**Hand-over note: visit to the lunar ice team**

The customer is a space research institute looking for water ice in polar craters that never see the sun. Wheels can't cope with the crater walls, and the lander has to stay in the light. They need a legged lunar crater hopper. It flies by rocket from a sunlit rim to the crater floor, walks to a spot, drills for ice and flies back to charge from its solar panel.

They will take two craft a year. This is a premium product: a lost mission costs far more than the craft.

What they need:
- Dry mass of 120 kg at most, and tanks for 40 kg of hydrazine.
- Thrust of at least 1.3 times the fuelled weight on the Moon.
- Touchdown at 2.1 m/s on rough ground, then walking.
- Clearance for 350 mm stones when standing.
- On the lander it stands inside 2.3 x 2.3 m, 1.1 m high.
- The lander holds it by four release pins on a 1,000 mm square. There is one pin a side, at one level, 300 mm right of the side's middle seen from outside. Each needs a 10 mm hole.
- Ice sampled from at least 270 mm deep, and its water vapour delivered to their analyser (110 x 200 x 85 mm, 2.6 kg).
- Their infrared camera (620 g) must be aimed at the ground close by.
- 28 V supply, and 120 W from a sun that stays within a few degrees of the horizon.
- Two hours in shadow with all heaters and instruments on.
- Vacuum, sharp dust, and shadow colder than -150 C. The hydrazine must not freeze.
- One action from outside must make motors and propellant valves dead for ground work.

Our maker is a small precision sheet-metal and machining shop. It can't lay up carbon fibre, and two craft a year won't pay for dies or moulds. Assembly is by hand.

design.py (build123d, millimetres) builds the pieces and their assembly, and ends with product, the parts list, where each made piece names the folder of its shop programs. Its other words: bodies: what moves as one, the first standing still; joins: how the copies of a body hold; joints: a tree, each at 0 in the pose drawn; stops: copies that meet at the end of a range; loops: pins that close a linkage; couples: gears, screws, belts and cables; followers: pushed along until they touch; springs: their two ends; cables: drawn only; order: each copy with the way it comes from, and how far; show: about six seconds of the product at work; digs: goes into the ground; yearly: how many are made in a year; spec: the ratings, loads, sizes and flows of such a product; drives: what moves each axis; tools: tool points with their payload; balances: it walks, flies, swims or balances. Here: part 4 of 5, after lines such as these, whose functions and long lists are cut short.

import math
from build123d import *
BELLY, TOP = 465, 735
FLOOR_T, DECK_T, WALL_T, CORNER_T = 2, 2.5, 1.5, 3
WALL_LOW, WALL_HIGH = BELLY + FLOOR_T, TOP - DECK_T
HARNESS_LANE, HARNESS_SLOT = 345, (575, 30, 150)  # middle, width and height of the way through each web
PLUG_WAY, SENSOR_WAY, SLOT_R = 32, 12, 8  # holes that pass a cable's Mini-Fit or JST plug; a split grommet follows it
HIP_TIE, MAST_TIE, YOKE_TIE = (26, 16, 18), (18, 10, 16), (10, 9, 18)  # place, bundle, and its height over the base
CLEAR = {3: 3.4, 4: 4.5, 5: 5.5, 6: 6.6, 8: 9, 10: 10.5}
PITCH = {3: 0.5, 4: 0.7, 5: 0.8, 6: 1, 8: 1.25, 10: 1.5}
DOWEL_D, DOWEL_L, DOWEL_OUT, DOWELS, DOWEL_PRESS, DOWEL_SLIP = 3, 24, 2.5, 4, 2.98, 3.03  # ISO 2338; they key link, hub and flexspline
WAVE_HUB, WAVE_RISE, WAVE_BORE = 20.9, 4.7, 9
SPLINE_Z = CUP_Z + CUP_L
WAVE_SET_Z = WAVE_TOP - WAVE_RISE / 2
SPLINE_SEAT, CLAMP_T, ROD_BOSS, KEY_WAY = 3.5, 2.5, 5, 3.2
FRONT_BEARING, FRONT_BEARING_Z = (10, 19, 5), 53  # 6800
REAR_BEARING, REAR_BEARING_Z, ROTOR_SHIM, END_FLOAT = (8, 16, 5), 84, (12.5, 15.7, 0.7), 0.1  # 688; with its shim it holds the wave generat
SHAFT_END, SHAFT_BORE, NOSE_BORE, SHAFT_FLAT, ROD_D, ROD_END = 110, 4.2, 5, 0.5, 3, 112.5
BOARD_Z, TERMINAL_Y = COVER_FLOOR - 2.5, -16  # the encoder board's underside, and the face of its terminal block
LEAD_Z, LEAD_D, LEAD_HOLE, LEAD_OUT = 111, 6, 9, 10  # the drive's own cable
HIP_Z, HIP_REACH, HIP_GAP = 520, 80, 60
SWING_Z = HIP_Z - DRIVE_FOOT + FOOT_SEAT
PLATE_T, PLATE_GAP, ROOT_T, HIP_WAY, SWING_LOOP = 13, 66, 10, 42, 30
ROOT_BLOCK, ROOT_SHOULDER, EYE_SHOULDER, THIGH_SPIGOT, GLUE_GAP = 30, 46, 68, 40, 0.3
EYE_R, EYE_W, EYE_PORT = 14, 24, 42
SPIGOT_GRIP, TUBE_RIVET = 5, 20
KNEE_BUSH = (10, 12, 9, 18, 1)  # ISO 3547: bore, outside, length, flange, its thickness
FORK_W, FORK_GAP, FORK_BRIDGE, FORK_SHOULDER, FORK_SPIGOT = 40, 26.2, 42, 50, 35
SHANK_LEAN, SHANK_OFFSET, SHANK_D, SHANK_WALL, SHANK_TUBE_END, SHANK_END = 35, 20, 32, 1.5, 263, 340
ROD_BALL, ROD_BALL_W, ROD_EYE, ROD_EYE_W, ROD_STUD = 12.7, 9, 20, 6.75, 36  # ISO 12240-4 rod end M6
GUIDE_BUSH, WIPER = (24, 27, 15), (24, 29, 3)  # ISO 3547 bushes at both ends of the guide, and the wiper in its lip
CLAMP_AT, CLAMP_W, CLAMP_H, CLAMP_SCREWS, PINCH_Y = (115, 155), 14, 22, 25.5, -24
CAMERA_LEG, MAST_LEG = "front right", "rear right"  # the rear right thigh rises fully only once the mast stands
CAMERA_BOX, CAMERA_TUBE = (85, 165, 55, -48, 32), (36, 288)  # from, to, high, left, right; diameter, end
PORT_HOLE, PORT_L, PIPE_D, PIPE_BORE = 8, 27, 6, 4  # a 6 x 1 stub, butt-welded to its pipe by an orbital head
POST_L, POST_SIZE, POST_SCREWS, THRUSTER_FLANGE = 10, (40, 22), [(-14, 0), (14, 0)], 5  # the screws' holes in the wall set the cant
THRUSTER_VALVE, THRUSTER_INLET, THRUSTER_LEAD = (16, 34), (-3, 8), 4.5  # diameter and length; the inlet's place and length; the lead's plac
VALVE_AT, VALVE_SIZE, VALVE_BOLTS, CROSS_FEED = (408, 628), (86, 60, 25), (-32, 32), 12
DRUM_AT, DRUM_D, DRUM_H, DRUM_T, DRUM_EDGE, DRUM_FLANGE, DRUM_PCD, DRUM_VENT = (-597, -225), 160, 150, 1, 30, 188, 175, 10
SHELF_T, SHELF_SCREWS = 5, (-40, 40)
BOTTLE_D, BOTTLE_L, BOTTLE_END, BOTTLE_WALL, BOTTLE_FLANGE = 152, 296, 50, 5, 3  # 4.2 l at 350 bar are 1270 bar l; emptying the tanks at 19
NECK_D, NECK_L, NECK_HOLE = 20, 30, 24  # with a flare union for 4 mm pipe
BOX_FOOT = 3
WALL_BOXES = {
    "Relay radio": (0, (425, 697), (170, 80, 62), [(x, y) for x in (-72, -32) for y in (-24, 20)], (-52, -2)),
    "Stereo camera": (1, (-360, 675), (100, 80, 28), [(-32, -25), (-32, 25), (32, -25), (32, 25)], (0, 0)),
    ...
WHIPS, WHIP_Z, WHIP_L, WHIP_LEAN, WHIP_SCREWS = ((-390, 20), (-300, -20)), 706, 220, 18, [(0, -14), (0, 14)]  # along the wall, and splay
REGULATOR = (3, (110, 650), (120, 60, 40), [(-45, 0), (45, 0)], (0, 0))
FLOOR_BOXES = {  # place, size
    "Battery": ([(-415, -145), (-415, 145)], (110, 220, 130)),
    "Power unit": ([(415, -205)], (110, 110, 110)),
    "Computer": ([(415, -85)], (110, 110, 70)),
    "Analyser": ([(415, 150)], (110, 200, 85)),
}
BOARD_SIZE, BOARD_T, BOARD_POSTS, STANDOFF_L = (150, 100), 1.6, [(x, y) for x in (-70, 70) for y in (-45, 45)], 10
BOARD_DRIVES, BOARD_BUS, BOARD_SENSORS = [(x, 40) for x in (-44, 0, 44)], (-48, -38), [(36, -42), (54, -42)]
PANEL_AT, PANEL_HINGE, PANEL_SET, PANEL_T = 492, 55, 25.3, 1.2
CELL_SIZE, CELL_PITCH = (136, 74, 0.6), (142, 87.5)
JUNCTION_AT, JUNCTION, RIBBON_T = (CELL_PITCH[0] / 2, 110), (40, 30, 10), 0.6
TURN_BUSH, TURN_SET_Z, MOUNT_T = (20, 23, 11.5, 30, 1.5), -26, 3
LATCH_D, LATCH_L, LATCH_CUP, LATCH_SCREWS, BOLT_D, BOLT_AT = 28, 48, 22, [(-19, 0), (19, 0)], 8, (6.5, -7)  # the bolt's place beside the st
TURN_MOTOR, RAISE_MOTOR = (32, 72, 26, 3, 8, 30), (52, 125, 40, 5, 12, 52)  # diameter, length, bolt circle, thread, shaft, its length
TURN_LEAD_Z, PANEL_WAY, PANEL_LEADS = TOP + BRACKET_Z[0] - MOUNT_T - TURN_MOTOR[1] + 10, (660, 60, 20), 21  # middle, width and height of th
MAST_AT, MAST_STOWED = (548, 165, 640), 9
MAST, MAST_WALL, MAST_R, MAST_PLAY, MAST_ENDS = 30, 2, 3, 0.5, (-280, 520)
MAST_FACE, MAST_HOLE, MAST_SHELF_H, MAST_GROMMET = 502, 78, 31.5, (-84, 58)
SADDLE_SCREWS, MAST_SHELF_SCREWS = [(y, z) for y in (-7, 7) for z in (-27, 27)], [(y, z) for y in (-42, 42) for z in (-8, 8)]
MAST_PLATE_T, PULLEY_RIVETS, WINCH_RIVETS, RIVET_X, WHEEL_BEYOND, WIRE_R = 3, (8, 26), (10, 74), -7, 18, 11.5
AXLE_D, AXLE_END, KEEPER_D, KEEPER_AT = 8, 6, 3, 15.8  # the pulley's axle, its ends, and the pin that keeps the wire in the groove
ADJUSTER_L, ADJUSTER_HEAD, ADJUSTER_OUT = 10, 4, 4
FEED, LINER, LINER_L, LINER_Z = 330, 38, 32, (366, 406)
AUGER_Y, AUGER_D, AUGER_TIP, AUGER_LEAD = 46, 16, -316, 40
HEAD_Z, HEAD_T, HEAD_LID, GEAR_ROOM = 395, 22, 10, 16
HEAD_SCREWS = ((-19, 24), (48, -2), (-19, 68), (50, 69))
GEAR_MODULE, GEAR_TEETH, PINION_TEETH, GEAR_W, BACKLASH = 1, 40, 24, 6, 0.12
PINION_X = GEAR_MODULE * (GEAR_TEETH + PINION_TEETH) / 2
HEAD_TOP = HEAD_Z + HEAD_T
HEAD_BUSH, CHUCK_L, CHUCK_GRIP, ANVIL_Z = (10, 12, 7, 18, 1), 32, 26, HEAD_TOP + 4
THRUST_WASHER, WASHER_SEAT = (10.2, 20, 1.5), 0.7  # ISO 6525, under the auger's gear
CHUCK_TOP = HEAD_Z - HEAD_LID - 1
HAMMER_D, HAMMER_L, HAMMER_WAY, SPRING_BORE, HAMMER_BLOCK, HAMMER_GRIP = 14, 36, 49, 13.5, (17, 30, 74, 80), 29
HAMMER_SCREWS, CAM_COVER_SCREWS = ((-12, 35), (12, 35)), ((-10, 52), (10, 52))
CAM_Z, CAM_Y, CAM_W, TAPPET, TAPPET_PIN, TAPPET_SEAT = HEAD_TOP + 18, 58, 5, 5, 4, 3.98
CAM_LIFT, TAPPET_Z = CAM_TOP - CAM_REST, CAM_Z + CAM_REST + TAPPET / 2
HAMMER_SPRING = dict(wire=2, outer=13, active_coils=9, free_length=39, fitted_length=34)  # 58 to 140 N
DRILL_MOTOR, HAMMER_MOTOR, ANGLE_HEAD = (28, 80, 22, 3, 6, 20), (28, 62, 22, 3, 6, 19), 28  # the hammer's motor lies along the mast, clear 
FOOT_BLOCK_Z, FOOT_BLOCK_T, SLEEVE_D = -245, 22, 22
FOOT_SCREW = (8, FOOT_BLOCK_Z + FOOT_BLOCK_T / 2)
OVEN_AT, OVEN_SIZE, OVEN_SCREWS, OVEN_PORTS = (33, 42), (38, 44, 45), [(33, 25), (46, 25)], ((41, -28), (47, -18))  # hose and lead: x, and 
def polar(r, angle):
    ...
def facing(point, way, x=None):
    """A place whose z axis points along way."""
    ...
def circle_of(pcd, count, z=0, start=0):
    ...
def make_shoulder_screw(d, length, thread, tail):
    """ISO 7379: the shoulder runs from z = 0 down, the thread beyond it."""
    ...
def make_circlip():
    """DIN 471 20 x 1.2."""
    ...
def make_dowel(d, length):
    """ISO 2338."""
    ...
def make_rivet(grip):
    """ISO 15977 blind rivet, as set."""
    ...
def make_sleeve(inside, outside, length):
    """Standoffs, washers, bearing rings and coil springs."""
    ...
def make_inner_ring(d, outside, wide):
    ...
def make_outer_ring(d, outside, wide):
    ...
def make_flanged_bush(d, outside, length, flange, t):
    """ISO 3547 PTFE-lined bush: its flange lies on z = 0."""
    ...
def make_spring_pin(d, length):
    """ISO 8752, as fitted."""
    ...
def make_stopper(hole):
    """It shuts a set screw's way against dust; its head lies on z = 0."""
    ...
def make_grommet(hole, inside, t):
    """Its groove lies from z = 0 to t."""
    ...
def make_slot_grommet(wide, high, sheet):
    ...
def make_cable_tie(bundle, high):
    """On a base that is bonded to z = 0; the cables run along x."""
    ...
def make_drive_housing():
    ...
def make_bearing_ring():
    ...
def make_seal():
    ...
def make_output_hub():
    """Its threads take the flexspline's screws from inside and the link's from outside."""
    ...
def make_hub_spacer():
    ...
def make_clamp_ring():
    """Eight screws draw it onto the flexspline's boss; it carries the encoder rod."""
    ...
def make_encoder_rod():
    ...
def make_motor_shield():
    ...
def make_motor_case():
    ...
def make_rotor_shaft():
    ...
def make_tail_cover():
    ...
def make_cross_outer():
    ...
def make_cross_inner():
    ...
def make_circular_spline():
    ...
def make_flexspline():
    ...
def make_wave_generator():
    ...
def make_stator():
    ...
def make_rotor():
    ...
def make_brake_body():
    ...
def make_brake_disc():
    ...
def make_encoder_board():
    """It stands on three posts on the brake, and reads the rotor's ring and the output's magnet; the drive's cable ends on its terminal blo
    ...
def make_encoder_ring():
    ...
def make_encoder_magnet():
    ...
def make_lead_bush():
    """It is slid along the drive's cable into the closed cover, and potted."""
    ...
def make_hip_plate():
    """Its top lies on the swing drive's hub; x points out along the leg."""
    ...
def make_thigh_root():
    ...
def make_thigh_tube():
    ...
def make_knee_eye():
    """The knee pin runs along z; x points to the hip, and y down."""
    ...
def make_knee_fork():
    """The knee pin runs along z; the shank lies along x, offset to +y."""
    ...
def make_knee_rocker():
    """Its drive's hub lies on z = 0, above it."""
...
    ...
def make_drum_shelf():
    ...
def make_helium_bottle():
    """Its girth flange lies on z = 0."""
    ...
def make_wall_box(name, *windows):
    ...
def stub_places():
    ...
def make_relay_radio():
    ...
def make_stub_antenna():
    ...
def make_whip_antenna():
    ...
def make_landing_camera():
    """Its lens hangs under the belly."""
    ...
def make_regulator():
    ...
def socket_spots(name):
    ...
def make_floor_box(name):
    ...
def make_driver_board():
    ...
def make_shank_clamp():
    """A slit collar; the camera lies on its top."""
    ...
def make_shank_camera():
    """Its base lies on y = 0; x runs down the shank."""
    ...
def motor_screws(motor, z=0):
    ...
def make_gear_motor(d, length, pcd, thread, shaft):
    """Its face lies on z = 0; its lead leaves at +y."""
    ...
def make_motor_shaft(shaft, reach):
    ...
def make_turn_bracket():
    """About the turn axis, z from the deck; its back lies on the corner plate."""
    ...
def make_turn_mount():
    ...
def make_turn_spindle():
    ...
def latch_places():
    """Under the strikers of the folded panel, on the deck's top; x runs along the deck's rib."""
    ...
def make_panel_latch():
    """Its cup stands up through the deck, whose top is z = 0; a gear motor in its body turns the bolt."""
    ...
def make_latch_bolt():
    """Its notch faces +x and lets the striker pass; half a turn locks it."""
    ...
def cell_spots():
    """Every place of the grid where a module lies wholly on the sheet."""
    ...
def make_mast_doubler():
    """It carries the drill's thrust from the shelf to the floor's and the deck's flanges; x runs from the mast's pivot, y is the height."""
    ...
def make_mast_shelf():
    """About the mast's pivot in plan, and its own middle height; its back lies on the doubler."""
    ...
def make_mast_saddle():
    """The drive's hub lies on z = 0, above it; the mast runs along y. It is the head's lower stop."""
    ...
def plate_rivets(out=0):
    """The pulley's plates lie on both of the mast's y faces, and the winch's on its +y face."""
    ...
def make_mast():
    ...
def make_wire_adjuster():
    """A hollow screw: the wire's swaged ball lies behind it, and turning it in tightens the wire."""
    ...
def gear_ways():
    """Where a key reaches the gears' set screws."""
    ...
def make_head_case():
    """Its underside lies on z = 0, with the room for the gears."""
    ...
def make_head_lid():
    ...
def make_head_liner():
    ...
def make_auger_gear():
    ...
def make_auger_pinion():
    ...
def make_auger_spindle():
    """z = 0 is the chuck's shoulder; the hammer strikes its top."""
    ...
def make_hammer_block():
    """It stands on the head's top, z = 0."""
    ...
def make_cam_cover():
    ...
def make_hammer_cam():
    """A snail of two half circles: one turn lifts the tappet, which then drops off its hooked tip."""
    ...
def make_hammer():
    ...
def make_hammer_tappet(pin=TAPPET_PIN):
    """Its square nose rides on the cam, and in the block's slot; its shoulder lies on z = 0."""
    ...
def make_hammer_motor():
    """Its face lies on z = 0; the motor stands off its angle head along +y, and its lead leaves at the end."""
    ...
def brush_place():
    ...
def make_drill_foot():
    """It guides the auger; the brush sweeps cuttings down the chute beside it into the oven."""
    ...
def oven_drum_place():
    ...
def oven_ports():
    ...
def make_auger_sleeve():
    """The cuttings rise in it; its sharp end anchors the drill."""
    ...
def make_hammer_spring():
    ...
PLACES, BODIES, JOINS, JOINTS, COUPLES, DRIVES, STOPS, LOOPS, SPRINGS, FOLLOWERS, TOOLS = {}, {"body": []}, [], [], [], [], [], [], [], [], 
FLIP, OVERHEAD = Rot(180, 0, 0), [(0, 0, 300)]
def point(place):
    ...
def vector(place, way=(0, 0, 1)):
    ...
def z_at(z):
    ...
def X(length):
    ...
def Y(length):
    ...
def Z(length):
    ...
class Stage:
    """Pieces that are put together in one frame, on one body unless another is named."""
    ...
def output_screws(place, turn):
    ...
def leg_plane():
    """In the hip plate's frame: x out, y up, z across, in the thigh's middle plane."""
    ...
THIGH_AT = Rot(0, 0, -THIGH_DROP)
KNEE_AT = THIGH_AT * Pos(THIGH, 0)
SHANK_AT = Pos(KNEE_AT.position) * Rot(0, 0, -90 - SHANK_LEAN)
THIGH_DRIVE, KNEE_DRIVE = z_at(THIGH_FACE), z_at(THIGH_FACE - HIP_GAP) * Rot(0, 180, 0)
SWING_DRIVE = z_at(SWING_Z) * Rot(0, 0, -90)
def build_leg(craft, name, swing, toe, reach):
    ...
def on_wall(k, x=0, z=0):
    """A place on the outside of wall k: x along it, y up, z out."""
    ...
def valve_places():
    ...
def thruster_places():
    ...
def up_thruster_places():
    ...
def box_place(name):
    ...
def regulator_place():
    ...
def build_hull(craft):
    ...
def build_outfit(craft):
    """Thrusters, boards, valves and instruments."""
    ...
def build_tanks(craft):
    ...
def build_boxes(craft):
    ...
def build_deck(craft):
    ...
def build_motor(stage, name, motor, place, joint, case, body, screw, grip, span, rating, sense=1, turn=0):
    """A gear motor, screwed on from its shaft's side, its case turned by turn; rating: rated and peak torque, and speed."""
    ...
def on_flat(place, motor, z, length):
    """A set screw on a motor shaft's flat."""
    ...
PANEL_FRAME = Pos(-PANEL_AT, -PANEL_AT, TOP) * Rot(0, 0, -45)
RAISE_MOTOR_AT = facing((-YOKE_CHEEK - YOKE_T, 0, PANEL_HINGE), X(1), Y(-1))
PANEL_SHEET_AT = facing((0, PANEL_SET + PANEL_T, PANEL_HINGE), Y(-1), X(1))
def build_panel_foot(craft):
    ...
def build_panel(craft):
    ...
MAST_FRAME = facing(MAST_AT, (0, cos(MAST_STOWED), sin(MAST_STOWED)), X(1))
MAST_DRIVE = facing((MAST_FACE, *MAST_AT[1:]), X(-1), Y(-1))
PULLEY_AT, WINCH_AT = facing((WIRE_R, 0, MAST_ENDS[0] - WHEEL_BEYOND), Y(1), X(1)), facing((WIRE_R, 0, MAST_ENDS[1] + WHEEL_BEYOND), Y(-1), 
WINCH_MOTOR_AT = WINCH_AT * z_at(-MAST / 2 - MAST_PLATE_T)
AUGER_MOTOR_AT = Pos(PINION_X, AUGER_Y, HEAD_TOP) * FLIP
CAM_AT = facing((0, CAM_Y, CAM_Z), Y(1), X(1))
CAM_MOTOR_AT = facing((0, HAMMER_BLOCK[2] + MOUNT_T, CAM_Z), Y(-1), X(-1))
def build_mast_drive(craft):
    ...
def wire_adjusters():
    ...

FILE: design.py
def build_head(head):
    case, axis = head.put("Head case", z_at(HEAD_Z)), Pos(0, AUGER_Y) * Rot(0, 0, 180)
    head.fix("Head bush", [axis * z_at(HEAD_Z + GEAR_ROOM) * FLIP], 25, press=case)
    build_motor(head, "Drill motor", DRILL_MOTOR, AUGER_MOTOR_AT, "drill motor", "head", "pinion", "Cap screw M3x12", HEAD_T - GEAR_ROOM, None, (1.2, 2.4, 1200))
    pinion = head.put("Auger pinion", Pos(PINION_X, 0, HEAD_Z + 1) * axis, Z(-25), body="pinion")
    head.fix("Set screw M4x5", [on_flat(Pos(PINION_X, 0) * axis, DRILL_MOTOR, HEAD_Z + GEAR_W + 5, 5)], 35, "pinion")
    gear = head.put("Auger gear", z_at(HEAD_Z + 1) * axis, Z(-25), body="auger")
    below = head.aside()
    lid = below.put("Head lid", z_at(HEAD_Z - HEAD_LID))
    below.fix("Head bush", [axis * z_at(HEAD_Z - HEAD_LID) * FLIP], press=lid)
    below.fix("Thrust washer", [axis * z_at(HEAD_Z - WASHER_SEAT)], glue=lid)
    head.take("head lid", below, Z(-20))
    head.fix("Cap screw M4x16", [Pos(x, y, HEAD_Z - HEAD_LID) * FLIP for x, y in HEAD_SCREWS])
    head.put("Head liner", z_at(LINER_Z[0]), Z(-40), glue=lid)
    head.put("Head liner", z_at(LINER_Z[1]), Z(40), glue=case)
    head.put("Auger spindle", axis * z_at(CHUCK_TOP), Z(-50), body="auger")
    head.fix("Set screw M4x5", [axis * facing((0, SHAFT_FLAT - HEAD_BUSH[0] / 2 - 4.98, HEAD_Z + GEAR_W + 5), Y(-1))], 35, "auger")
    head.fix("Head stopper", [z_at(HEAD_Z) * way for way in gear_ways()], press=case)
    head.fix("Wire adjuster", wire_adjusters())
    head.joint("auger", "hinge", "head", "auger", axis * z_at(HEAD_Z) * FLIP)
    COUPLES.append({"follows": "auger", "drive": "drill motor", "ratio": -PINION_TEETH / GEAR_TEETH, "between": [gear, pinion]})
    block, seat = head.aside(), axis * z_at(ANVIL_Z + HAMMER_L)
    block.put("Hammer block", z_at(HEAD_TOP))
    spring = block.put("Hammer spring", seat, Z(-80))
    hammer = block.put("Hammer", Pos(0, AUGER_Y, ANVIL_Z), Z(-50), body="hammer")
    tappet = block.put("Hammer tappet", facing((0, AUGER_Y + HAMMER_D / 2, TAPPET_Z), Y(-1), X(1)), Y(45), body="hammer", press=hammer)
    cover = block.aside()
    cover.put("Cam cover", facing((0, HAMMER_BLOCK[2], HEAD_TOP), Y(1), X(-1)))
    build_motor(cover, "Hammer motor", HAMMER_MOTOR, CAM_MOTOR_AT, "hammer cam", "head", "cam", "Button screw M3x8", MOUNT_T, None, (0.5, 0.9, 1800))
    cam = cover.put("Hammer cam", CAM_AT, Y(-25), body="cam")
    cover.fix("Set screw M3x4", [on_flat(CAM_AT, HAMMER_MOTOR, CAM_W + 3.5, 4)], 20, "cam")
    block.take("cam motor", cover, Y(30))
    block.fix("Cap screw M4x10", [facing((x, HAMMER_BLOCK[2] + MOUNT_T, HEAD_TOP + z), Y(1)) for x, z in CAM_COVER_SCREWS])
    head.take("hammer", block, Z(90))
    head.fix("Cap screw M4x35", [Pos(x, y, HEAD_TOP + HAMMER_GRIP) for x, y in HAMMER_SCREWS], 90)
    head.joint("hammer", "slide", "head", "hammer", seat, (0, CAM_LIFT))
    FOLLOWERS.append({"joint": "hammer", "between": [tappet, cam], "toward": -1})
    SPRINGS.append({"copy": spring, "from": ["hammer", point(head.frame * seat)], "to": ["head", point(head.frame * seat * z_at(HAMMER_SPRING["fitted_length"]))]})


def build_drill(craft):
    craft.put("Mast saddle", MAST_DRIVE * Rot(0, 0, 90 - MAST_STOWED), X(20), body="mast")
    craft.fix("Output screw M4x10", output_screws(MAST_DRIVE, 90 - MAST_STOWED), 60, "mast")
    drill = craft.aside(MAST_FRAME, "mast")
    mast = drill.put("Mast", Pos())
    head = drill.aside(body="head")
    build_head(head)
    drill.take("drill head", head, Z(120))
    foot = drill.aside(z_at(FOOT_BLOCK_Z))
    block = foot.put("Drill foot", Pos())
    foot.put("Brush", brush_place(), Z(15))
    foot.fix("Cap screw M4x16", [brush_place() * z_at(10)])
    drill.take("drill foot", foot, Z(-130))
    drill.fix("Mast tie", [facing((0, -MAST / 2, MAST_TIE[0]), Y(-1), Z(1))], glue=mast)
    drill.fix("Cap screw M4x10", [facing((MAST / 2 - MAST_WALL, *FOOT_SCREW), X(-1))], 55)
    idler, (low, high) = drill.aside(), (facing((0, way * MAST / 2, end), Y(way), X(1)) for end, way in zip(MAST_ENDS, (-1, 1)))
    plate = idler.put("Pulley plate", low, glue=mast)  # bonded and riveted, like the legs' tubes
    axle = idler.put("Pulley axle", PULLEY_AT, Y(15), press=plate)
    idler.put("Return pulley", PULLEY_AT, Y(40), body="pulley")
    keeper = idler.put("Dowel 3x36", PULLEY_AT * Pos(0, KEEPER_AT, -MAST / 2 - MAST_PLATE_T), Y(45), press=plate)
    idler.put("Pulley plate", low * z_at(-MAST - MAST_PLATE_T), Y(15), press=[axle, keeper], glue=mast)
    drill.take("idler", idler, Z(-45))
    drill.put("Winch plate", high, Y(6), Z(100))
    drill.fix("Long rivet", plate_rivets(MAST_PLATE_T), 8, then=[vector(MAST_FRAME, X(-60))])
    foot = drill.aside(z_at(FOOT_BLOCK_Z))
    foot.put("Auger sleeve", Pos(0, AUGER_Y), Z(-40), press=block)
    oven = foot.step([foot.copy("Sample oven", Pos()), foot.copy("Oven drum", oven_drum_place(), "oven drum")], X(50))
    foot.fix("Cap screw M4x30", [Pos(x, y, FOOT_BLOCK_T) for x, y in OVEN_SCREWS])
    foot.joint("oven drum", "hinge", "mast", "oven drum", oven_drum_place(), (0, 180))
    DRIVES.append({"joint": "oven drum", "by": oven, "rated": 0.5, "peak": 0.8, "speed": 30, "brake": True})
    drill.steps += foot.steps
    motor = build_motor(drill, "Winch motor", DRILL_MOTOR, WINCH_MOTOR_AT, None, "mast", "winch", "Button screw M3x8", MAST_PLATE_T, None, None)
    drill.put("Winch drum", WINCH_AT, Y(-22), X(60), body="winch")
    drill.fix("Set screw M4x6", [on_flat(WINCH_AT, DRILL_MOTOR, -9, 6)], body="winch")
    axis = Pos(0, AUGER_Y) * Rot(0, 0, 180)
    auger = drill.put("Auger", axis * z_at(CHUCK_TOP - CHUCK_L + CHUCK_GRIP), Z(-740), body="auger")
    drill.fix("Set screw M5x5", [axis * facing((0, -9.5, CHUCK_TOP - 20), Y(-1))], body="auger")
    TOOLS.append({"on": auger, "at": point(MAST_FRAME * axis * z_at(AUGER_TIP)), "payload_kg": 0.05})
    craft.take("drill", drill, X(60))
    craft.fix("Cap screw M4x12", [MAST_FRAME * facing((MAST_WALL - MAST / 2, y, z), X(1)) for y, z in SADDLE_SCREWS], 45, "mast")
    # No catch bars the feed while the mast is stowed: the controller does
    drill.joint("feed", "slide", "mast", "head", z_at(HEAD_Z) * FLIP, (0, FEED), after={"mast swing": 90 - MAST_STOWED})
    drill.joint("winch", "hinge", "mast", "winch", WINCH_AT)
    drill.joint("return pulley", "hinge", "mast", "pulley", PULLEY_AT)
    STOPS.extend([{"joint": "feed", "at": 0, "between": ["Head liner-2", "Winch plate-1"]}, {"joint": "feed", "at": FEED, "between": ["Head liner-1", "Mast saddle-1"]}])
    COUPLES.append({"follows": "winch", "drive": "feed", "ratio": -math.degrees(1 / WIRE_R), "cable": True})
    # By the feet's load cells the controller holds sleeve and feed together to 70 N, under the 85 N that tip the dry craft on the Moon; the full pull only draws the auger out
    DRIVES.append({"joint": "feed", "by": motor, "rated": 100, "peak": 200, "speed": 20, "brake": True})


def build_craft():
    craft = Stage()
    build_hull(craft)
    build_mast_drive(craft)
    for name, swing, toe, reach, *_ in leg_places():
        build_leg(craft, name, swing, toe, reach)
    build_panel_foot(craft)
    build_outfit(craft)
    build_tanks(craft)
    build_boxes(craft)
    build_deck(craft)
    build_drill(craft)
    build_panel(craft)
    return craft.steps


ORDER = build_craft()


# Cables and pipes

CABLES = []
BEND, BOARD_PLUG, LANE, LANE_STEP = 3.6, 14, HARNESS_LANE - 3, 7.5
LEAD, PIPE, RIBBON = "#d9d4c4 plastic", "titanium", "#1a2050 plastic"
DRIVE_LEAD = facing((0, TERMINAL_Y, LEAD_Z), Y(-1))


def spot(place, x=0, y=0, z=0):
    return (place * Pos(x, y, z)).position


def out_of(place, reach):
    """A cable's end on a plug, and the corner after it."""
    return [place.position, spot(place, z=reach)]


def cable(d, *runs, finish=LEAD):
    """Each run is a body and its corners, which are rounded; between two runs the cable hangs free."""
    through = []
    for body, *corners in runs:
        ways = [(b - a).normalized() for a, b in zip(corners, corners[1:])]
        marks = [(corners[0], ways[0])]
        for corner, before, after in zip(corners[1:], ways, ways[1:]):
            back = BEND * d * math.tan(math.radians(before.get_angle(after) / 2))
            marks += [(corner - before * back, before), (corner + after * back, after)] * (back > 0.2)
        marks.append((corners[-1], ways[-1]))
        through += [[body, [round(v, 2) for v in at], [round(v, 3) for v in way]] for (at, way), (last, _) in zip(marks, [(Vector(), 0)] + marks) if (at - last).length > 0.5]
    CABLES.append({"d": d, "finish": finish, "through": through})


def harness(start, end, level, way, ease=0.06):
    """Corners from start to end along the square lane round the tanks; way 1 is counter-clockwise, and ease the share of a side that it takes to join the lane."""
    z = HARNESS_SLOT[0] - HARNESS_SLOT[2] / 2 + 12 + level * LANE_STEP

    def station(at):
        k = round(math.atan2(at.X, -at.Y) / math.pi * 2)
        return k + max(-LANE, min(LANE, spot(Rot(0, 0, -90 * k), at.X, at.Y).X)) / (2 * LANE)

    def on_lane(s):
        return spot(Rot(0, 0, 90 * round(s)), 2 * LANE * (s - round(s)), -LANE, z)

    first = station(start) + ease * way
    span = (station(end) - ease * way - first) * way % 4
    turns = [s for s in ((round(first) + way * (k + 0.5)) for k in range(4)) if 0.07 < (s - first) * way < span - 0.07]
    ramps = [[Vector(*[max(-LANE - 9, min(LANE + 9, v)) for v in (at.X, at.Y)], at.Z)] * (max(abs(at.X), abs(at.Y)) > LANE + 30 and at.Z > z) for at in (start, end)]
    return [*ramps[0], *[on_lane(s) for s in (first, *turns, first + way * span)], *ramps[1]]


def board_plug(board, at):
    return board * Pos(*at, BELLY + STANDOFF_L + BOARD_PLUG)


def box_plugs(name):
    return iter([Pos(x + u, y + v, WALL_LOW + w + 8) for x, y in FLOOR_BOXES[name][0] for u, v, w in socket_spots(name)])


def wall_plug(place, lead):
    return place * Pos(*lead, -8) * FLIP


def lay_leg(name, swing, toe, reach, board, grommet):
    hip, thigh, shank = (f"{name} {part}" for part in ("hip plate", "thigh", "shank"))
    leg, low = swing * Rot(0, 0, toe), SWING_Z - PLATE_T - HIP_TIE[2] - 2
    plane = leg * leg_plane()
    plugs = sorted((board_plug(board, at) for at in BOARD_DRIVES), key=lambda place: (place.position - grommet.position).length)
    start = swing * SWING_DRIVE * DRIVE_LEAD
    cable(LEAD_D, ("body", *([start.position] if reach > 30 else out_of(start, 80)), spot(plugs[0], z=start.position.Z - plugs[0].position.Z), plugs[0].position))

    def inboard(x, y, end):
        return "body", spot(swing, -SWING_LOOP, y, low), spot(grommet, x, y, low), spot(grommet, x, y, end.position.Z + 26), *out_of(end, 26)[::-1]

    for drive, way, end in zip((THIGH_DRIVE, KNEE_DRIVE), (-1, 1), sorted(plugs[1:], key=lambda place: (swing.inverse() * place).position.Y)):
        start = plane * drive * DRIVE_LEAD
        cable(LEAD_D, (hip, *out_of(start, start.position.Z - low), spot(leg, 48, 3.5 * way, low), spot(leg, 14, 3.5 * way, low)), inboard(-1.5, 4 * way, end))
    knee, eye, lower = plane * KNEE_AT, plane * KNEE_AT * Rot(0, 0, 180), plane * SHANK_AT
    starts = [[spot(lower, FORK_SHOULDER + FORK_SPIGOT - 4, SHANK_OFFSET, 1.4), spot(lower, FORK_BRIDGE - 12, SHANK_OFFSET, 1.4)]]
    starts += [[spot(lower, x, SHANK_OFFSET + y, -1.4) for x, y in ((CAMERA_BOX[0], 30), (CAMERA_BOX[0] - 20, 30), (FORK_BRIDGE - 12, 18))]] * (name == CAMERA_LEG)
    for start, z, at in zip(starts, (1.4, -1.4), BOARD_SENSORS):
        down = HIP_REACH - HIP_WAY
        cable(2.5, (shank, *start), (thigh, spot(knee, 28, 0, z), spot(knee, 22, 30, z), spot(eye, EYE_PORT, -24, z), spot(eye, EYE_PORT, 0, z), spot(plane * THIGH_AT, ROOT_BLOCK - 4, 0, z)),
              (hip, spot(plane, -18, 4, z), spot(plane, -down, -8, z - 6), spot(leg, HIP_WAY, -z, SWING_Z + 6), spot(leg, HIP_WAY, -z, low + 5), spot(leg, HIP_TIE[0] - 6, -z, low + 5)), inboard(4.5, -z, board_plug(board, at)))


def lay_panel(board, power):
    frame, sheet, (turn, lift, _) = PANEL_FRAME, PANEL_FRAME * PANEL_SHEET_AT, (board_plug(board, at) for at in BOARD_DRIVES[::-1])
    x, z, under = PANEL_LEADS, PANEL_WAY[0] + 4, PANEL_WAY[0] - 4 - TOP
    corners = ((TURN_MOTOR[0] / 2 + 3, 0, TURN_LEAD_Z - TOP), (46, 0, TURN_LEAD_Z - TOP), (46, 0, under), (x, 14, under), (x, 120, under))
    cable(4, ("body", *[spot(frame, *corner) for corner in corners], *out_of(turn, 80)[::-1]))
    lead = frame * RAISE_MOTOR_AT * facing((0, RAISE_MOTOR[0] / 2 + 3, 10 - RAISE_MOTOR[1]), Y(1))

    def drop(way):
        return [spot(frame, 2.2 * way, -18 - YOKE_TIE[2], w) for w in (32, -10)]

    def loop(way):
        """It hangs before the turn motor, and is long enough to wrap round the bracket."""
        return "body", *[spot(frame, way * u, v, w) for u, v, w in ((6, -36, -90), (6, -36, -120), (x, -10, -120), (x, -10, z - TOP), (x, 110, z - TOP))]

    cable(4, ("yoke", *out_of(lead, 18), spot(frame, -90, -36, 14), *drop(-1)), (*loop(-1), *out_of(lift, 100)[::-1]))
    start, end, (u, v) = loop(1), out_of(power, 30)[::-1], JUNCTION_AT
    cable(4, ("panel", spot(sheet, u, v - JUNCTION[1] / 2, -5), spot(sheet, u, v - 40, -5), spot(sheet, 52, 30, -5)), ("yoke", spot(frame, 48, 18, 45), spot(frame, 44, -30, 30), *drop(1)), (*start, *harness(start[-1], end[0], 14, 1), *end))
    face, gaps = PANEL_T + RIBBON_T / 2, [y + CELL_PITCH[1] / 2 for y in sorted({y for _, y in cell_spots()})[::2]]
    for gap in gaps:  # a twin ribbon between each two rows of modules, and one down to the junction box
        reach, row = max((x + u / 2, y) for x, y in cell_spots() if abs(y - gap) < CELL_PITCH[1])
        edge = row + math.copysign(CELL_SIZE[1] / 2, gap - row)
        cable(RIBBON_T, ("panel", *[spot(sheet, way * reach, y, face) for way, y in ((-1, edge), (-1, gap), (1, gap), (1, edge))]), finish=RIBBON)
    cable(RIBBON_T, ("panel", spot(sheet, u, gaps[-1], face), spot(sheet, u, v, face), spot(sheet, u, v, -1)), finish=RIBBON)


def lay_drill(board, inlet, socket):
    mast, (_, y, z), top, bottom = MAST_FRAME, MAST_AT, MAST_ENDS[1] + WHEEL_BEYOND, MAST_ENDS[0] - WHEEL_BEYOND
    leads = [mast * place * facing((0, motor[0] / 2 + 3, 10 - motor[1]), Y(1)) for place, motor in ((WINCH_MOTOR_AT, DRILL_MOTOR), (AUGER_MOTOR_AT, DRILL_MOTOR))]
    leads.append(mast * CAM_MOTOR_AT * facing((0, HAMMER_MOTOR[0] / 2 + HAMMER_MOTOR[1] + 4, -ANGLE_HEAD / 2 - 2), Y(1)))
    starts = (("mast", *out_of(leads[0], 20), spot(mast, -22, -30, top), spot(mast, -6, -30, 400), spot(mast, -6, -30, 200)),
              ("head", *out_of(leads[1], 16), spot(mast, 34, 0, 440), spot(mast, 26, -30, 425), spot(mast, 12, -30, 370)),
              ("head", *out_of(leads[2], 18), spot(mast, 40, 88, 340), spot(mast, 38, -30, 376), spot(mast, 18, -30, 330)))
    ways = [on_wall(1, y + MAST_GROMMET[0], z + MAST_GROMMET[1]) * way for way in circle_of(9, 5)]
    for k, (start, way, at) in enumerate(zip(starts, ways, BOARD_DRIVES)):
        plug, tie = board_plug(board, at), mast * Pos(0, -MAST / 2 - MAST_TIE[2]) * Pos(*polar(2.5, 180 + 120 * k))
        cable(4, start, ("mast", spot(tie, z=40), spot(tie, z=5)), ("body", spot(way, z=10), spot(way, z=-90), Vector(400, 380 + 5 * k, 670), *out_of(plug, 110)[::-1]))
    for d, port, x, way, end, reach in zip((4, 3), oven_ports(), (9, 13), ways[3:], (inlet, socket), (95, 30)):  # the oven's hose and its lead
        start = mast * z_at(FOOT_BLOCK_Z) * port
        cable(d, ("mast", *out_of(start, 45), spot(mast, x, -30, -190), spot(mast, x, -30, -150)), ("body", spot(way, z=25), spot(way, z=-50), *out_of(end, reach)[::-1]))

    def wire(body, x, z, way):
        return [body, point(mast * Pos(x, 0, z)), vector(mast, way)]

    CABLES.append({"d": 1, "finish": "stainless steel", "through": [wire("head", 2 * WIRE_R, HEAD_TOP + ADJUSTER_OUT + ADJUSTER_HEAD, Z(1)), wire("mast", 2 * WIRE_R, top, Z(1)), wire("winch", WIRE_R, top + WIRE_R, X(-1))]})
    CABLES.append({"d": 1, "finish": "stainless steel", "through": [wire("head", 2 * WIRE_R, HEAD_Z - HEAD_LID - ADJUSTER_OUT - ADJUSTER_HEAD, Z(-1)), wire("mast", 2 * WIRE_R, bottom, Z(-1)), wire("mast", WIRE_R, bottom - WIRE_R, X(-1)),
                                                                    wire("mast", 0, bottom, Z(1)), wire("mast", 0, top, Z(1)), wire("winch", WIRE_R, top + WIRE_R, X(1))]})


def lay_pipes():
    thrusters, valves, face = thruster_places() + up_thruster_places(), valve_places(), VALVE_SIZE[2] + 4
    for valve, tank in zip(valves, tank_places()):
        near = [place for place in thrusters if (place.position.X > 0, place.position.Y > 0) == (valve.position.X > 0, valve.position.Y > 0)]
        ports = sorted(range(6), key=lambda k: -abs(spot(valve, valve_outlet(k)).Y))
        for place, k in zip(sorted(near, key=lambda place: abs(place.position.X)), ports):
            end = place * z_at(POST_L - THRUSTER_VALVE[1])
            cable(4, ("body", *out_of(valve * Pos(valve_outlet(k), -17, face), 18), *out_of(end * Pos(THRUSTER_INLET[0], 0, -THRUSTER_INLET[1]) * FLIP, 18)[::-1]), finish=PIPE)
            cable(2, ("body", *out_of(valve * Pos(valve_outlet(k), 17, face), 18), *out_of(end * Pos(THRUSTER_LEAD, 0, -3) * FLIP, 20)[::-1]))
        for d, port, reach, x, z in ((PIPE_D, outlet_port() * z_at(PORT_L), 45, 0, BELLY + 27), (3, heater_socket(), 40, 9, BELLY + 36)):  # the feed pipe, and the heater's lead beside it
            start, end = out_of(tank * port, reach), valve * facing((x, -VALVE_SIZE[1] / 2, 14), Y(-1))
            lane = Vector(math.copysign(70, start[1].X), math.copysign(LANE - 16, start[1].Y), z)
            cable(d, ("body", *start, *[Vector(start[1].X, lane.Y, z)] * (d < PIPE_D), lane, *out_of(end, end.position.Z - z)[::-1]), finish=PIPE if d == PIPE_D else LEAD)
    for k, (valve, other) in enumerate(zip(valves, valves[1:] + valves[:1])):  # the ring main: through a web, or along the lane
        start, end = (sorted((place * Pos(x, 0, face) for x in (-CROSS_FEED, CROSS_FEED)), key=lambda port: abs(port.position.Y))[k % 2] for place in (valve, other))
        start, end = out_of(start, 36), out_of(end, 36)[::-1]
        through = [Vector(at.X, math.copysign(HARNESS_LANE, at.Y), at.Z + 8) for at in (start[1], end[0])]
        cable(PIPE_D, ("body", *start, *(harness(start[1], end[0], 15, 1, 0.12) if k % 2 else through), *end), finish=PIPE)
    for tank, x, level, way in zip(tank_places(), (-36, -12, 36, 12), (None, 13, 14, 13), (1, 1, -1, -1)):
        start, end = out_of(regulator_place() * Pos(-x, 0, BOX_FOOT + REGULATOR[2][2] + 6), 40), out_of(tank * gas_port() * z_at(PORT_L), 40)[::-1]
        cable(PIPE_D, ("body", *start, *(harness(start[1], end[0], level, way) if level else []), *end), finish=PIPE)
    neck, inlet = Pos(*DRUM_AT, TOP + SHELF_T - BOTTLE_L / 2 - NECK_L) * FLIP, out_of(regulator_place() * z_at(-8) * FLIP, 30)[::-1]
    cable(4, ("body", *out_of(neck, 20), Vector(inlet[0].X, inlet[0].Y, neck.position.Z - 20), *inlet), finish=PIPE)


def lay_bus():
    power, data, batteries, levels = box_plugs("Power unit"), box_plugs("Computer"), box_plugs("Battery"), {1: iter(range(13)), -1: iter(range(13))}

    def link(d, start, end, way=0, reach=30, before=()):
        start, end = out_of(start, 30), [*before, *out_of(end, reach)[::-1]]
        cable(d, ("body", *start, *(harness(start[1], end[0], next(levels[way]), way) if way else []), *end))

    boards = board_places()
    for board in boards:
        link(6, next(power), board_plug(board, BOARD_BUS), 1 if board.position.Y > 0 else -1, 45)
    for way in (-1, -1, 1, 1):
        link(7, next(power), next(batteries), way)
    for valve in valve_places():
        link(5, next(power), valve * facing((0, VALVE_SIZE[1] / 2, 14), Y(1)), 1 if valve.position.Y > 0 else -1, 20, [spot(valve, 0, VALVE_SIZE[1] / 2 + 20, 100)])
    lay_panel(boards[-2], next(power))
    inlet, oven, socket = box_plugs("Analyser")
    lay_drill(boards[-1], inlet, oven)
    plug, start = board_plug(boards[-2], BOARD_DRIVES[0]), MAST_DRIVE * DRIVE_LEAD
    cable(LEAD_D, ("body", *out_of(start, 50), *harness(spot(start, z=50), plug.position, 12, -1), *out_of(plug, 60)[::-1]))
    link(5, next(power), next(data))
    link(3, next(power), wall_plug(box_place("Arming plug"), (0, 0)), reach=14)
    link(4, next(data), socket, 1, 18)
    for latch, way in zip(latch_places(), (-1, 1)):  # their leads pass between tank and web, under the stay
        link(3, next(data), latch * z_at(-LATCH_L) * FLIP, -1, 15, [spot(latch, 200 * way, y, -LATCH_L - 15) for y in (-50, 0)])
    for name, way in (("Relay radio", 0), ("Stereo camera", 0), ("Flood lamp", 0), ("Sun sensor", 0), ("Mast sensor", 1), ("Star sensor", 1)):
        link(3, next(data), wall_plug(box_place(name), WALL_BOXES[name][4]), way)
    start, end = next(data), wall_plug(box_place("Landing camera"), WALL_BOXES["Landing camera"][4])
    cable(3, ("body", *out_of(start, 25), spot(end, 0, end.position.Z - start.position.Z - 25, 12), *out_of(end, 12)[::-1]))
    for x, _ in WHIPS:
        link(3, wall_plug(box_place("Relay radio"), WALL_BOXES["Relay radio"][4]), wall_plug(on_wall(3, x, WHIP_Z), (0, 0)), -1)


for leg_place in leg_places():
    lay_leg(*leg_place)
lay_pipes()
lay_bus()


# Materials and finishes

STRONG, SHEET, SOFT, TITANIUM, STAINLESS = "aluminium 7075-T6", "aluminium 5052-H32", "aluminium 6061-T6", "titanium grade 2", "stainless steel 303"
GOLD, SILVER, GREY, DARK, GREEN = "#b08d3c anodised", "#b4bcc4 anodised", "#77797a anodised", "#50555b anodised", "#2fc43a anodised"


def thread(d, start, end, male=False):
    return {"male": male, "d": d, "pitch": PITCH[d], "from": list(start), "to": list(end)}


def threads(d, places, depth, male=False):
    """Threads that run from each place down its z axis."""
    return [thread(d, point(place), point(place * z_at(-depth)), male) for place in places]


def made(material, finish, *names, **words):
    return {name: {"folder": name.lower().replace(" ", "_").replace("-", "_"), "material": material, "finish": finish, **words} for name in names}


def unit(title, finish, grams, **words):
    return {"bought": title, "finish": finish, "grams": grams, **words}


def box_threads(screws, d=4, depth=10):
    return threads(d, [Pos(*screw) * FLIP for screw in screws], depth)


def wall_box(name, title, finish, grams, more=()):
    return {name: unit(title, finish, grams, threads=box_threads(WALL_BOXES[name][3]) + list(more))}


def floor_box(name, title, finish, grams):
    return {name: unit(title, finish, grams, threads=box_threads(box_feet(FLOOR_BOXES[name][1]), 5, 12))}


def gear_motor(name, motor, title, grams):
    return {name: unit(title, "#55585c paint", grams, threads=threads(motor[3], motor_screws(motor), 2 * motor[3] + 1)), f"{name} shaft": unit(title, "bright steel", round(0.006 * motor[4] ** 2 * (motor[5] + 5)))}


def pair(title, **parts):
    return {name.replace("_", " ").capitalize(): unit(title, *words) for name, words in parts.items()}


STANDARDS = {"Cap screw": "ISO4762", "Output screw": "ISO4762", "Dowel": "ISO2338", "Button screw": "ISO7380", "Set screw": "ISO4026", "Thin nut": "ISO4035", "Lock nut": "ISO10511", "Clinch nut": "CLINCH", "Standoff": "STANDOFF"}
REDUCER, ROD_END_NAME = "dry-film strain wave reducer, size 20 high-torque cup set, boss drilled to order, ratio 100, 52 N m", "stainless PTFE-lined rod end M6, ISO 12240-4"
BUSH = "flanged composite bush {} x {} x {}, flange {}"
LATCH = "hold-down latch 2 kN with cup, worm gear motor 28 V 0.5 N m and limit switches"
OVEN = "sealed sample oven 28 V 20 W with thermostat and thermal cut-out, its drum turned by a worm gear motor 0.5 N m with limit switches"
PIECES = {
    **made(STRONG, GREY, "Deck", "Drum shelf", "Mast doubler", "Turn bracket", "Turn mount", "Panel yoke", "Yoke cheek", "Panel lever"),
    **made(STRONG, "#5b6670 anodised", "Floor"),
    **made(SHEET, "#44618c paint", "Front wall", "Corner plate", "Panel corner"),
    **made(SHEET, "#5a5a24 paint", "Right wall"),
    **made(SHEET, "#4f8f55 paint", "Rear wall"),
    **made(SHEET, "#6a3038 paint", "Left wall"),
    **made(SHEET, "#808285 paint", "Long web", "Half web", "Drum can", "Drum base", "Tank guard"),
    **made(STRONG, GOLD, "Side fitting", "Corner fitting", "Hip plate", "Thigh root", "Knee rocker", "Drive housing", "Bearing ring", "Motor shield"),
    **made(STRONG, DARK, "Output hub", "Panel striker", "Piston", "Mast shelf", "Mast saddle", "Head case", "Head lid", "Hammer block", "Cam cover", "Drill foot", "Winch plate", "Pulley plate", "Winch drum"),
    **made(STRONG, SILVER, "Motor case", "Tail cover", "Hub spacer", "Knee eye", "Knee fork", "Shank tube", "Piston guide", "Knee rod", "Foot pad", "Pad ring", "Shank clamp"),
    **made(STRONG, "#1f7f86 anodised", "Thigh tube"),
    **made(TITANIUM, "titanium", "Rotor shaft", "Tank ring", "Tank port", "Tank vane", "Hold-down plate", "Auger sleeve"),
    **made(TITANIUM, "#d2d8df paint", "Tank dome", "Tank bowl"),
    **made(TITANIUM, "#c0203c paint", "Tank stay"),
    **made(STAINLESS, "stainless steel", "Clamp ring", "Encoder rod", "Ankle ball", "Turn spindle", "Pulley axle"),
    **made("alloy steel 42CrMo4", "blackened steel", "Auger spindle", "Auger gear", "Auger pinion", "Hammer", "Hammer cam", "Hammer tappet"),
    **made("stainless steel 304", "stainless steel", "Buffer spring", "Hammer spring"),
    **made("phenolic laminate", "#5a4630 plastic", "Spring plunger", "Head liner", "Thruster post"),
    **made("phosphor bronze", "bronze", "Return pulley"),
    **made(SOFT, "#070d3a paint", "Panel", "Panel spar", "Panel rib"),
    **made(SOFT, "aluminium", "Spar insert"),
    **made(SOFT, GREEN, "Mast"),

    **made("FR4", "green", "Driver board"),
    **{name: {"bought": f"{standard} {name.split()[-1]}", "finish": "blackened steel" if kind == "Output screw" or name.endswith("M3x55") else "stainless steel"} for kind, standard in STANDARDS.items() for name in PLACES if name.startswith(kind)},
    **{f"Spring pin 5x{length}": unit(f"slotted spring pin ISO 8752 5 x {length}", "stainless steel", round(0.091 * length, 1)) for length in (24, 32)},
    "Rotor shim": unit("bearing shim ring 12.5 x 15.7 x 0.7, chosen for 0.1 of end float", "stainless steel", 0.4),
    **{name: unit(f"silicone rubber blanking plug for a {hole} hole", "black rubber", 0.1, material="silicone") for name, hole in (("Drive stopper", KEY_WAY), ("Head stopper", CLEAR[4]))},
    "Wire adjuster": unit("wire rope adjuster M4 x 10 with swaged ball", "stainless steel", 2, threads=[thread(4, Z(0), Z(-ADJUSTER_L), True)]),
    **{f"{name} bearing {ring} ring": {"bought": f"BEARING {size}"} for name, size in (("Front", 6800), ("Rear", 688)) for ring in ("outer", "inner")},
    **{name: unit("blind rivet 4 x 8, dome, aluminium, grip 3 to 5", "aluminium", 0.7, set=True) for name in ("Short rivet", "Rivet", "Plate rivet", "Long rivet")},
    "Circlip": unit("shaft circlip DIN 471 20 x 1.2, groove 19 x 1.3", "blackened spring steel", 1.3, flexible=True),
    "Knee pin": unit("stainless shoulder screw ISO 7379 10 x 40, M8", "stainless steel", 38.9, threads=[thread(8, Z(-FORK_W), Z(-FORK_W - 13), True)]),
    "Thrust washer": unit("PTFE-lined steel thrust washer 10 x 20 x 1.5, ISO 6525", "tin-plated steel", 2.5),
    **{name: unit(BUSH.format(*size), "tin-plated steel", grams) for name, size, grams in (("Knee bush", KNEE_BUSH, 3.4), ("Head bush", HEAD_BUSH, 2.9), ("Turn bush", TURN_BUSH, 13))},
    "Guide bush": unit("PTFE-lined composite bush 24 x 27 x 15", "tin-plated steel", 13),
    "Piston wiper": unit("steel-cased rod wiper 24 x 29 x 3 with felt lip", "#d8d2c0 plastic", 2),
    **{name: unit(f"split silicone rubber grommet {PLUG_WAY} x {size}", "black rubber", 4, material="silicone", flexible=True) for name, size in (("Floor grommet", "19 x 2"), ("Mast grommet", "15 x 1.5"), ("Wall grommet", "8 x 1.5"))},
    "Slot grommet": unit("silicone rubber edge grommet for 1.5 sheet, 345 long", "black rubber", 6, material="silicone", flexible=True),
    "Corner grommet": unit("silicone rubber edge grommet for 3 sheet, 145 long", "black rubber", 3, material="silicone", flexible=True),
    **{f"{name} tie": unit("PEEK cable tie on a bonded standoff", "#c8b98a plastic", 0.6) for name in ("Hip", "Mast", "Yoke")},
    "Rod end": unit(ROD_END_NAME, "zinc steel", 13.6, threads=[thread(6, X(ROD_STUD), X(14), True)]),
    "Rod end ball": unit(ROD_END_NAME, "chrome", 5.4),
    **pair("crossed roller bearing 30 x 55 x 10, split outer ring, 8.36 kN", output_bearing_outer_ring=("bright steel", 70.7), output_bearing_inner_ring=("bright steel", 49.3)),
    **pair(REDUCER, circular_spline=("grey steel", 130), flexspline=("bright steel", 56)),
    "Wave generator": unit(REDUCER, "bright steel", 84, threads=[thread(3, (0, -WAVE_BORE / 2, WAVE_SET_Z - SPLINE_Z), (0, -WAVE_HUB / 2, WAVE_SET_Z - SPLINE_Z))]),
    **pair("vacuum-rated frameless brushless motor 50 x 18, 28 V, 0.54 N m, 11 A", stator=("copper", 140), rotor=("grey steel", 60)),
    **pair("spring-applied brake 0.6 N m, 28 V, bore 8, 48 x 15", brake_body=("blackened steel", 118), brake_disc=("grey steel", 12)),
    "Lead bush": unit("PEEK potting bush for a 6 mm cable in a 9 mm hole", "#303030 plastic", 0.6),
    "Output seal": unit("PTFE lip seal 40 x 46 x 3.2 with felt wiper", "#d8d2c0 plastic", 3, material="PTFE"),
    "Encoder board": unit("twin magnetic encoder board with solder terminal block, 17 bit, 3.3 V", "green", 8),
    "Encoder ring": unit("multipole encoder magnet ring 8 x 19 x 2.5", "#333333 plastic", 3),
    "Encoder magnet": unit("diametral encoder magnet 7 x 3 in a cup", "nickel", 0.8),
    "Load cell": unit("button load cell 28 x 12, 500 N, 3.3 V", "stainless steel", 45),
    "Shank camera": unit("infrared spectrometer camera 28 V 6 W", "#2f7a35 paint", 620, threads=threads(4, [facing((x, 0, z), Y(-1)) for x in CLAMP_AT for z in (-CLAMP_SCREWS, CLAMP_SCREWS)], 9)),
    "Thruster": unit("hydrazine thruster 25 N with flange, heat barrier, heaters, 4 mm weld stub and valve, 28 V 12 W", "#b8963e paint", 200, threads=box_threads(POST_SCREWS, 4, THRUSTER_FLANGE)),
    "Up thruster": unit("hydrazine thruster 40 N with flange, heat barrier, heaters, 4 mm weld stub and valve, 28 V 12 W", "#6b5a1e paint", 450, threads=box_threads(POST_SCREWS, 4, THRUSTER_FLANGE)),
    "Valve block": unit("latch valve block with filter, fill valve, weld stubs, valve driver and heater thermostats, 28 V, 24 bar", "stainless steel", 420),
    "Tank trap": unit("titanium screen trap 100 x 28 with 6 x 1 dip tube, for hydrazine", "titanium", 60, material=TITANIUM),
    "Heater blanket": unit("multilayer insulation blanket with self-adhesive foil heater 28 V 40 W, thermostat and thermal cut-out", "#d2d8df plastic", 85),
    **{name: unit(f"self-adhesive multilayer insulation {kind} for a 300 sphere", "#d2d8df plastic", grams) for name, kind, grams in (("Tank blanket", "blanket", 55), ("Pole blanket", "cap", 15))},
    "Helium bottle": unit("helium bottle 4.2 l, 350 bar, carbon-wound, with girth flange and flare union", "#303030 paint", 2000),
    "Regulator": unit("helium regulator 350 to 19 bar with flare union, fill valve, check valves and burst disc", "stainless steel", 650, threads=box_threads(REGULATOR[3])),
    **wall_box("Relay radio", "relay radio 28 V 15 W", "#e08a14 paint", 1100, threads(6, stub_places(), 8)),
    **wall_box("Stereo camera", "stereo camera 28 V 4 W", "#d01818 paint", 350),
    **wall_box("Flood lamp", "LED flood lamp 28 V 10 W", "#c9a227 paint", 120),
    **wall_box("Sun sensor", "sun sensor 28 V", "#3d3d20 paint", 50),
    **wall_box("Arming plug", "arming plug with socket, 28 V 2 A", "#b8963e paint", 40),
    **wall_box("Landing camera", "landing camera with laser range finder 28 V 5 W", "#9aa0a6 paint", 260),
    **wall_box("Mast sensor", "inductive sensor of the stowed mast, 28 V", "#8a7426 paint", 200),
    **wall_box("Star sensor", "star sensor 28 V 3 W", "#6d7073 paint", 900),
    "Stub antenna": unit("stub antenna, M6 stud", "#1f7f86 plastic", 25, threads=[thread(6, Z(0), Z(-7), True)]),
    "Whip antenna": unit("whip antenna on a foot", "#35d6e0 plastic", 90, threads=box_threads(WHIP_SCREWS)),
    **floor_box("Battery", "lithium-ion battery 28 V 30 Ah with protection, thermistor and heater", "#30343a paint", 5800),
    **floor_box("Power unit", "power unit 28 V 120 A with charger, fuses, braking shunt, drive contactor and propulsion relay", "#30343a paint", 1900),
    **floor_box("Computer", "flight computer with inertial unit and two separate supply rails, 28 V 20 W", "#30343a paint", 1200),
    **floor_box("Analyser", "water molecule analyser 28 V 25 W", "#9aa0a6 paint", 2600),
    "Junction box": unit("solar junction box with blocking diodes, 40 V 6 A", "#303030 plastic", 15),
    "Panel latch": unit(LATCH, "#55585c paint", 110, threads=threads(4, [Pos(*screw, -DECK_T) for screw in LATCH_SCREWS], 6)),
    "Latch bolt": unit(LATCH, "bright steel", 5),
    "Solar module": unit("triple-junction solar module 136 x 74, 3.6 W", "#070d3a glass", 11),
    **gear_motor("Turn motor", TURN_MOTOR, "brushless planetary gear motor 32, 28 V, 4 N m, with brake, encoder and absolute output encoder", 300),
    **gear_motor("Raise motor", RAISE_MOTOR, "brushless planetary gear motor 52, 28 V, 30 N m, with brake, encoder and absolute output encoder", 1150),
    **gear_motor("Drill motor", DRILL_MOTOR, "brushless planetary gear motor 28, 28 V, 1.2 N m, 200 rpm, with encoder", 220),
    **gear_motor("Winch motor", DRILL_MOTOR, "brushless planetary gear motor 28, 28 V, 1.2 N m, 17 rpm, with brake and encoder", 240),
    **gear_motor("Hammer motor", HAMMER_MOTOR, "brushless right-angle gear motor 28, 28 V, 0.5 N m, 300 rpm, with encoder", 230),
    "Sample oven": unit(OVEN, "#77797a anodised", 190, threads=threads(4, [Pos(*screw) for screw in OVEN_SCREWS], 10)),
    "Oven drum": unit(OVEN, "titanium", 50),
    "Auger": unit("carbide-tipped auger bit 16 x 700, 10 mm shank", "grey steel", 680),
    "Brush": unit("wheel brush 24 x 10, bore 4", "brass", 6),
}


def placed(name, piece):
    return [place * piece for place in PLACES[name]]


if __name__ == "__main__":
    assembly = Compound(children=[
        *placed("Floor", make_floor()),  # Floor
        *placed("Floor grommet", make_grommet(PLUG_WAY, 19, FLOOR_T)),  # Floor grommet
        *placed("Long web", make_long_web()),  # Long web
        *placed("Half web", make_half_web()),  # Half web
        *placed("Short rivet", make_rivet(2 * WALL_T)),  # Short rivet
        *placed("Slot grommet", make_slot_grommet(*HARNESS_SLOT[1:], WALL_T)),  # Slot grommet
        *placed("Front wall", make_front_wall()),  # Front wall
        *placed("Right wall", make_right_wall()),  # Right wall
        *placed("Rear wall", make_rear_wall()),  # Rear wall
        *placed("Left wall", make_left_wall()),  # Left wall
        *placed("Rivet", make_rivet(WALL_T + FLOOR_T)),  # Rivet
        *placed("Corner fitting", make_corner_fitting()),  # Corner fitting
        *placed("Hold-down plate", make_hold_down()),  # Hold-down plate
        *placed("Side fitting", make_side_fitting()),  # Side fitting
        *placed("Wall grommet", make_grommet(PLUG_WAY, 8, WALL_T)),  # Wall grommet
        *placed("Panel corner", make_panel_corner()),  # Panel corner
        *placed("Corner plate", make_corner_plate()),  # Corner plate
        *placed("Plate rivet", make_rivet(WALL_T + CORNER_T)),  # Plate rivet
        *placed("Corner grommet", make_slot_grommet(*PANEL_WAY[1:], CORNER_T)),  # Corner grommet
        *placed("Mast doubler", make_mast_doubler()),  # Mast doubler
        *placed("Mast shelf", make_mast_shelf()),  # Mast shelf
        *placed("Drive housing", make_drive_housing()),  # Drive housing
        *placed("Output bearing outer ring", make_cross_outer()),  # Output bearing outer ring
        *placed("Output bearing inner ring", make_cross_inner()),  # Output bearing inner ring
        *placed("Bearing ring", make_bearing_ring()),  # Bearing ring
        *placed("Output seal", make_seal()),  # Output seal
        *placed("Output hub", make_output_hub()),  # Output hub
        *placed("Dowel 3x24", make_dowel(DOWEL_D, DOWEL_L)),  # Dowel 3x24
        *placed("Hub spacer", make_hub_spacer()),  # Hub spacer
        *placed("Flexspline", make_flexspline()),  # Flexspline
        *placed("Clamp ring", make_clamp_ring()),  # Clamp ring
        *placed("Encoder rod", make_encoder_rod()),  # Encoder rod
        *placed("Circular spline", make_circular_spline()),  # Circular spline
        *placed("Wave generator", make_wave_generator()),  # Wave generator
        *placed("Motor shield", make_motor_shield()),  # Motor shield
        *placed("Front bearing outer ring", make_outer_ring(*FRONT_BEARING)),  # Front bearing outer ring
        *placed("Front bearing inner ring", make_inner_ring(*FRONT_BEARING)),  # Front bearing inner ring
        *placed("Rotor shaft", make_rotor_shaft()),  # Rotor shaft
        *placed("Rotor", make_rotor()),  # Rotor
        *placed("Drive stopper", make_stopper(KEY_WAY)),  # Drive stopper
        *placed("Rear bearing outer ring", make_outer_ring(*REAR_BEARING)),  # Rear bearing outer ring
        *placed("Rear bearing inner ring", make_inner_ring(*REAR_BEARING)),  # Rear bearing inner ring
        *placed("Rotor shim", make_sleeve(*ROTOR_SHIM)),  # Rotor shim
        *placed("Motor case", make_motor_case()),  # Motor case
        *placed("Stator", make_stator()),  # Stator
        *placed("Brake body", make_brake_body()),  # Brake body
        *placed("Brake disc", make_brake_disc()),  # Brake disc
        *placed("Encoder ring", make_encoder_ring()),  # Encoder ring
        *placed("Encoder magnet", make_encoder_magnet()),  # Encoder magnet
        *placed("Encoder board", make_encoder_board()),  # Encoder board
        *placed("Tail cover", make_tail_cover()),  # Tail cover
        *placed("Lead bush", make_lead_bush()),  # Lead bush
        *placed("Mast grommet", make_grommet(PLUG_WAY, 15, WALL_T)),  # Mast grommet
        *placed("Hip plate", make_hip_plate()),  # Hip plate
        *placed("Hip tie", make_cable_tie(*HIP_TIE[1:])),  # Hip tie
        *placed("Thigh root", make_thigh_root()),  # Thigh root
        *placed("Knee rocker", make_knee_rocker()),  # Knee rocker
        *placed("Knee rod", make_knee_rod()),  # Knee rod
        *placed("Rod end", make_rod_end()),  # Rod end
        *placed("Rod end ball", make_rod_ball()),  # Rod end ball
        *placed("Thigh tube", make_thigh_tube()),  # Thigh tube
        *placed("Knee eye", make_knee_eye()),  # Knee eye
        *placed("Knee bush", make_flanged_bush(*KNEE_BUSH)),  # Knee bush
        *placed("Long rivet", make_rivet(SPIGOT_GRIP)),  # Long rivet
        *placed("Knee fork", make_knee_fork()),  # Knee fork
        *placed("Load cell", make_load_cell()),  # Load cell
        *placed("Shank tube", make_shank_tube()),  # Shank tube
        *placed("Spring plunger", make_spring_plunger()),  # Spring plunger
        *placed("Buffer spring", make_buffer_spring()),  # Buffer spring
        *placed("Piston", make_piston()),  # Piston
        *placed("Piston guide", make_piston_guide()),  # Piston guide
        *placed("Guide bush", make_sleeve(*GUIDE_BUSH)),  # Guide bush
        *placed("Piston wiper", make_wiper()),  # Piston wiper
        *placed("Spring pin 5x32", make_spring_pin(5, 32)),  # Spring pin 5x32
        *placed("Foot pad", make_foot_pad()),  # Foot pad
        *placed("Ankle ball", make_ankle_ball()),  # Ankle ball
        *placed("Pad ring", make_pad_ring()),  # Pad ring
        *placed("Knee pin", make_shoulder_screw(10, FORK_W, 8, 13)),  # Knee pin
        *placed("Shank clamp", make_shank_clamp()),  # Shank clamp
        *placed("Shank camera", make_shank_camera()),  # Shank camera
        *placed("Turn bracket", make_turn_bracket()),  # Turn bracket
        *placed("Turn bush", make_flanged_bush(*TURN_BUSH)),  # Turn bush
        *placed("Turn spindle", make_turn_spindle()),  # Turn spindle
        *placed("Circlip", make_circlip()),  # Circlip
        *placed("Turn mount", make_turn_mount()),  # Turn mount
        *placed("Turn motor", make_gear_motor(*TURN_MOTOR[:5])),  # Turn motor
        *placed("Turn motor shaft", make_motor_shaft(*TURN_MOTOR[4:])),  # Turn motor shaft
        *placed("Thruster post", make_thruster_post()),  # Thruster post
        *placed("Thruster", make_thruster()),  # Thruster
        *placed("Up thruster", make_up_thruster()),  # Up thruster
        *placed("Driver board", make_driver_board()),  # Driver board
        *placed("Valve block", make_valve_block()),  # Valve block
        *placed("Relay radio", make_relay_radio()),  # Relay radio
        *placed("Stereo camera", make_wall_box("Stereo camera", (-30, 0, 20), (30, 0, 20))),  # Stereo camera
        *placed("Flood lamp", make_wall_box("Flood lamp", (0, -15, 22), (0, 15, 22))),  # Flood lamp
        *placed("Sun sensor", make_wall_box("Sun sensor", (0, 0, 16))),  # Sun sensor
        *placed("Arming plug", make_wall_box("Arming plug", (0, 0, 12))),  # Arming plug
        *placed("Landing camera", make_landing_camera()),  # Landing camera
        *placed("Mast sensor", make_wall_box("Mast sensor")),  # Mast sensor
        *placed("Star sensor", make_wall_box("Star sensor", (0, 0, 70))),  # Star sensor
        *placed("Stub antenna", make_stub_antenna()),  # Stub antenna
        *placed("Whip antenna", make_whip_antenna()),  # Whip antenna
        *placed("Regulator", make_regulator()),  # Regulator
        *placed("Tank bowl", make_tank_bowl()),  # Tank bowl
        *placed("Tank dome", make_tank_dome()),  # Tank dome
        *placed("Tank port", make_tank_port()),  # Tank port
        *placed("Tank trap", make_tank_trap()),  # Tank trap
        *placed("Tank vane", make_tank_vane()),  # Tank vane
        *placed("Tank ring", make_tank_ring()),  # Tank ring
        *placed("Tank stay", make_tank_stay()),  # Tank stay
        *placed("Heater blanket", make_tank_blanket(1)),  # Heater blanket
        *placed("Tank blanket", make_tank_blanket(-1)),  # Tank blanket
        *placed("Pole blanket", make_pole_blanket()),  # Pole blanket
        *placed("Tank guard", make_tank_guard()),  # Tank guard
        *placed("Battery", make_floor_box("Battery")),  # Battery
        *placed("Power unit", make_floor_box("Power unit")),  # Power unit
        *placed("Computer", make_floor_box("Computer")),  # Computer
        *placed("Analyser", make_floor_box("Analyser")),  # Analyser
        *placed("Deck", make_deck()),  # Deck
        *placed("Panel latch", make_panel_latch()),  # Panel latch
        *placed("Latch bolt", make_latch_bolt()),  # Latch bolt
        *placed("Drum shelf", make_drum_shelf()),  # Drum shelf
        *placed("Helium bottle", make_helium_bottle()),  # Helium bottle
        *placed("Drum can", make_drum_can()),  # Drum can
        *placed("Drum base", make_drum_base()),  # Drum base
        *placed("Mast saddle", make_mast_saddle()),  # Mast saddle
        *placed("Mast", make_mast()),  # Mast
        *placed("Head case", make_head_case()),  # Head case
        *placed("Head bush", make_flanged_bush(*HEAD_BUSH)),  # Head bush
        *placed("Drill motor", make_gear_motor(*DRILL_MOTOR[:5])),  # Drill motor
        *placed("Drill motor shaft", make_motor_shaft(*DRILL_MOTOR[4:])),  # Drill motor shaft
        *placed("Auger pinion", make_auger_pinion()),  # Auger pinion
        *placed("Auger gear", make_auger_gear()),  # Auger gear
        *placed("Head lid", make_head_lid()),  # Head lid
        *placed("Thrust washer", make_sleeve(*THRUST_WASHER)),  # Thrust washer
        *placed("Head liner", make_head_liner()),  # Head liner
        *placed("Auger spindle", make_auger_spindle()),  # Auger spindle
        *placed("Head stopper", make_stopper(CLEAR[4])),  # Head stopper
        *placed("Wire adjuster", make_wire_adjuster()),  # Wire adjuster
        *placed("Hammer block", make_hammer_block()),  # Hammer block
        *placed("Hammer spring", make_hammer_spring()),  # Hammer spring
        *placed("Hammer", make_hammer()),  # Hammer
        *placed("Hammer tappet", make_hammer_tappet()),  # Hammer tappet
        *placed("Cam cover", make_cam_cover()),  # Cam cover
        *placed("Hammer motor", make_hammer_motor()),  # Hammer motor
        *placed("Hammer motor shaft", make_motor_shaft(*HAMMER_MOTOR[4:])),  # Hammer motor shaft
        *placed("Hammer cam", make_hammer_cam()),  # Hammer cam
        *placed("Drill foot", make_drill_foot()),  # Drill foot
        *placed("Auger sleeve", make_auger_sleeve()),  # Auger sleeve
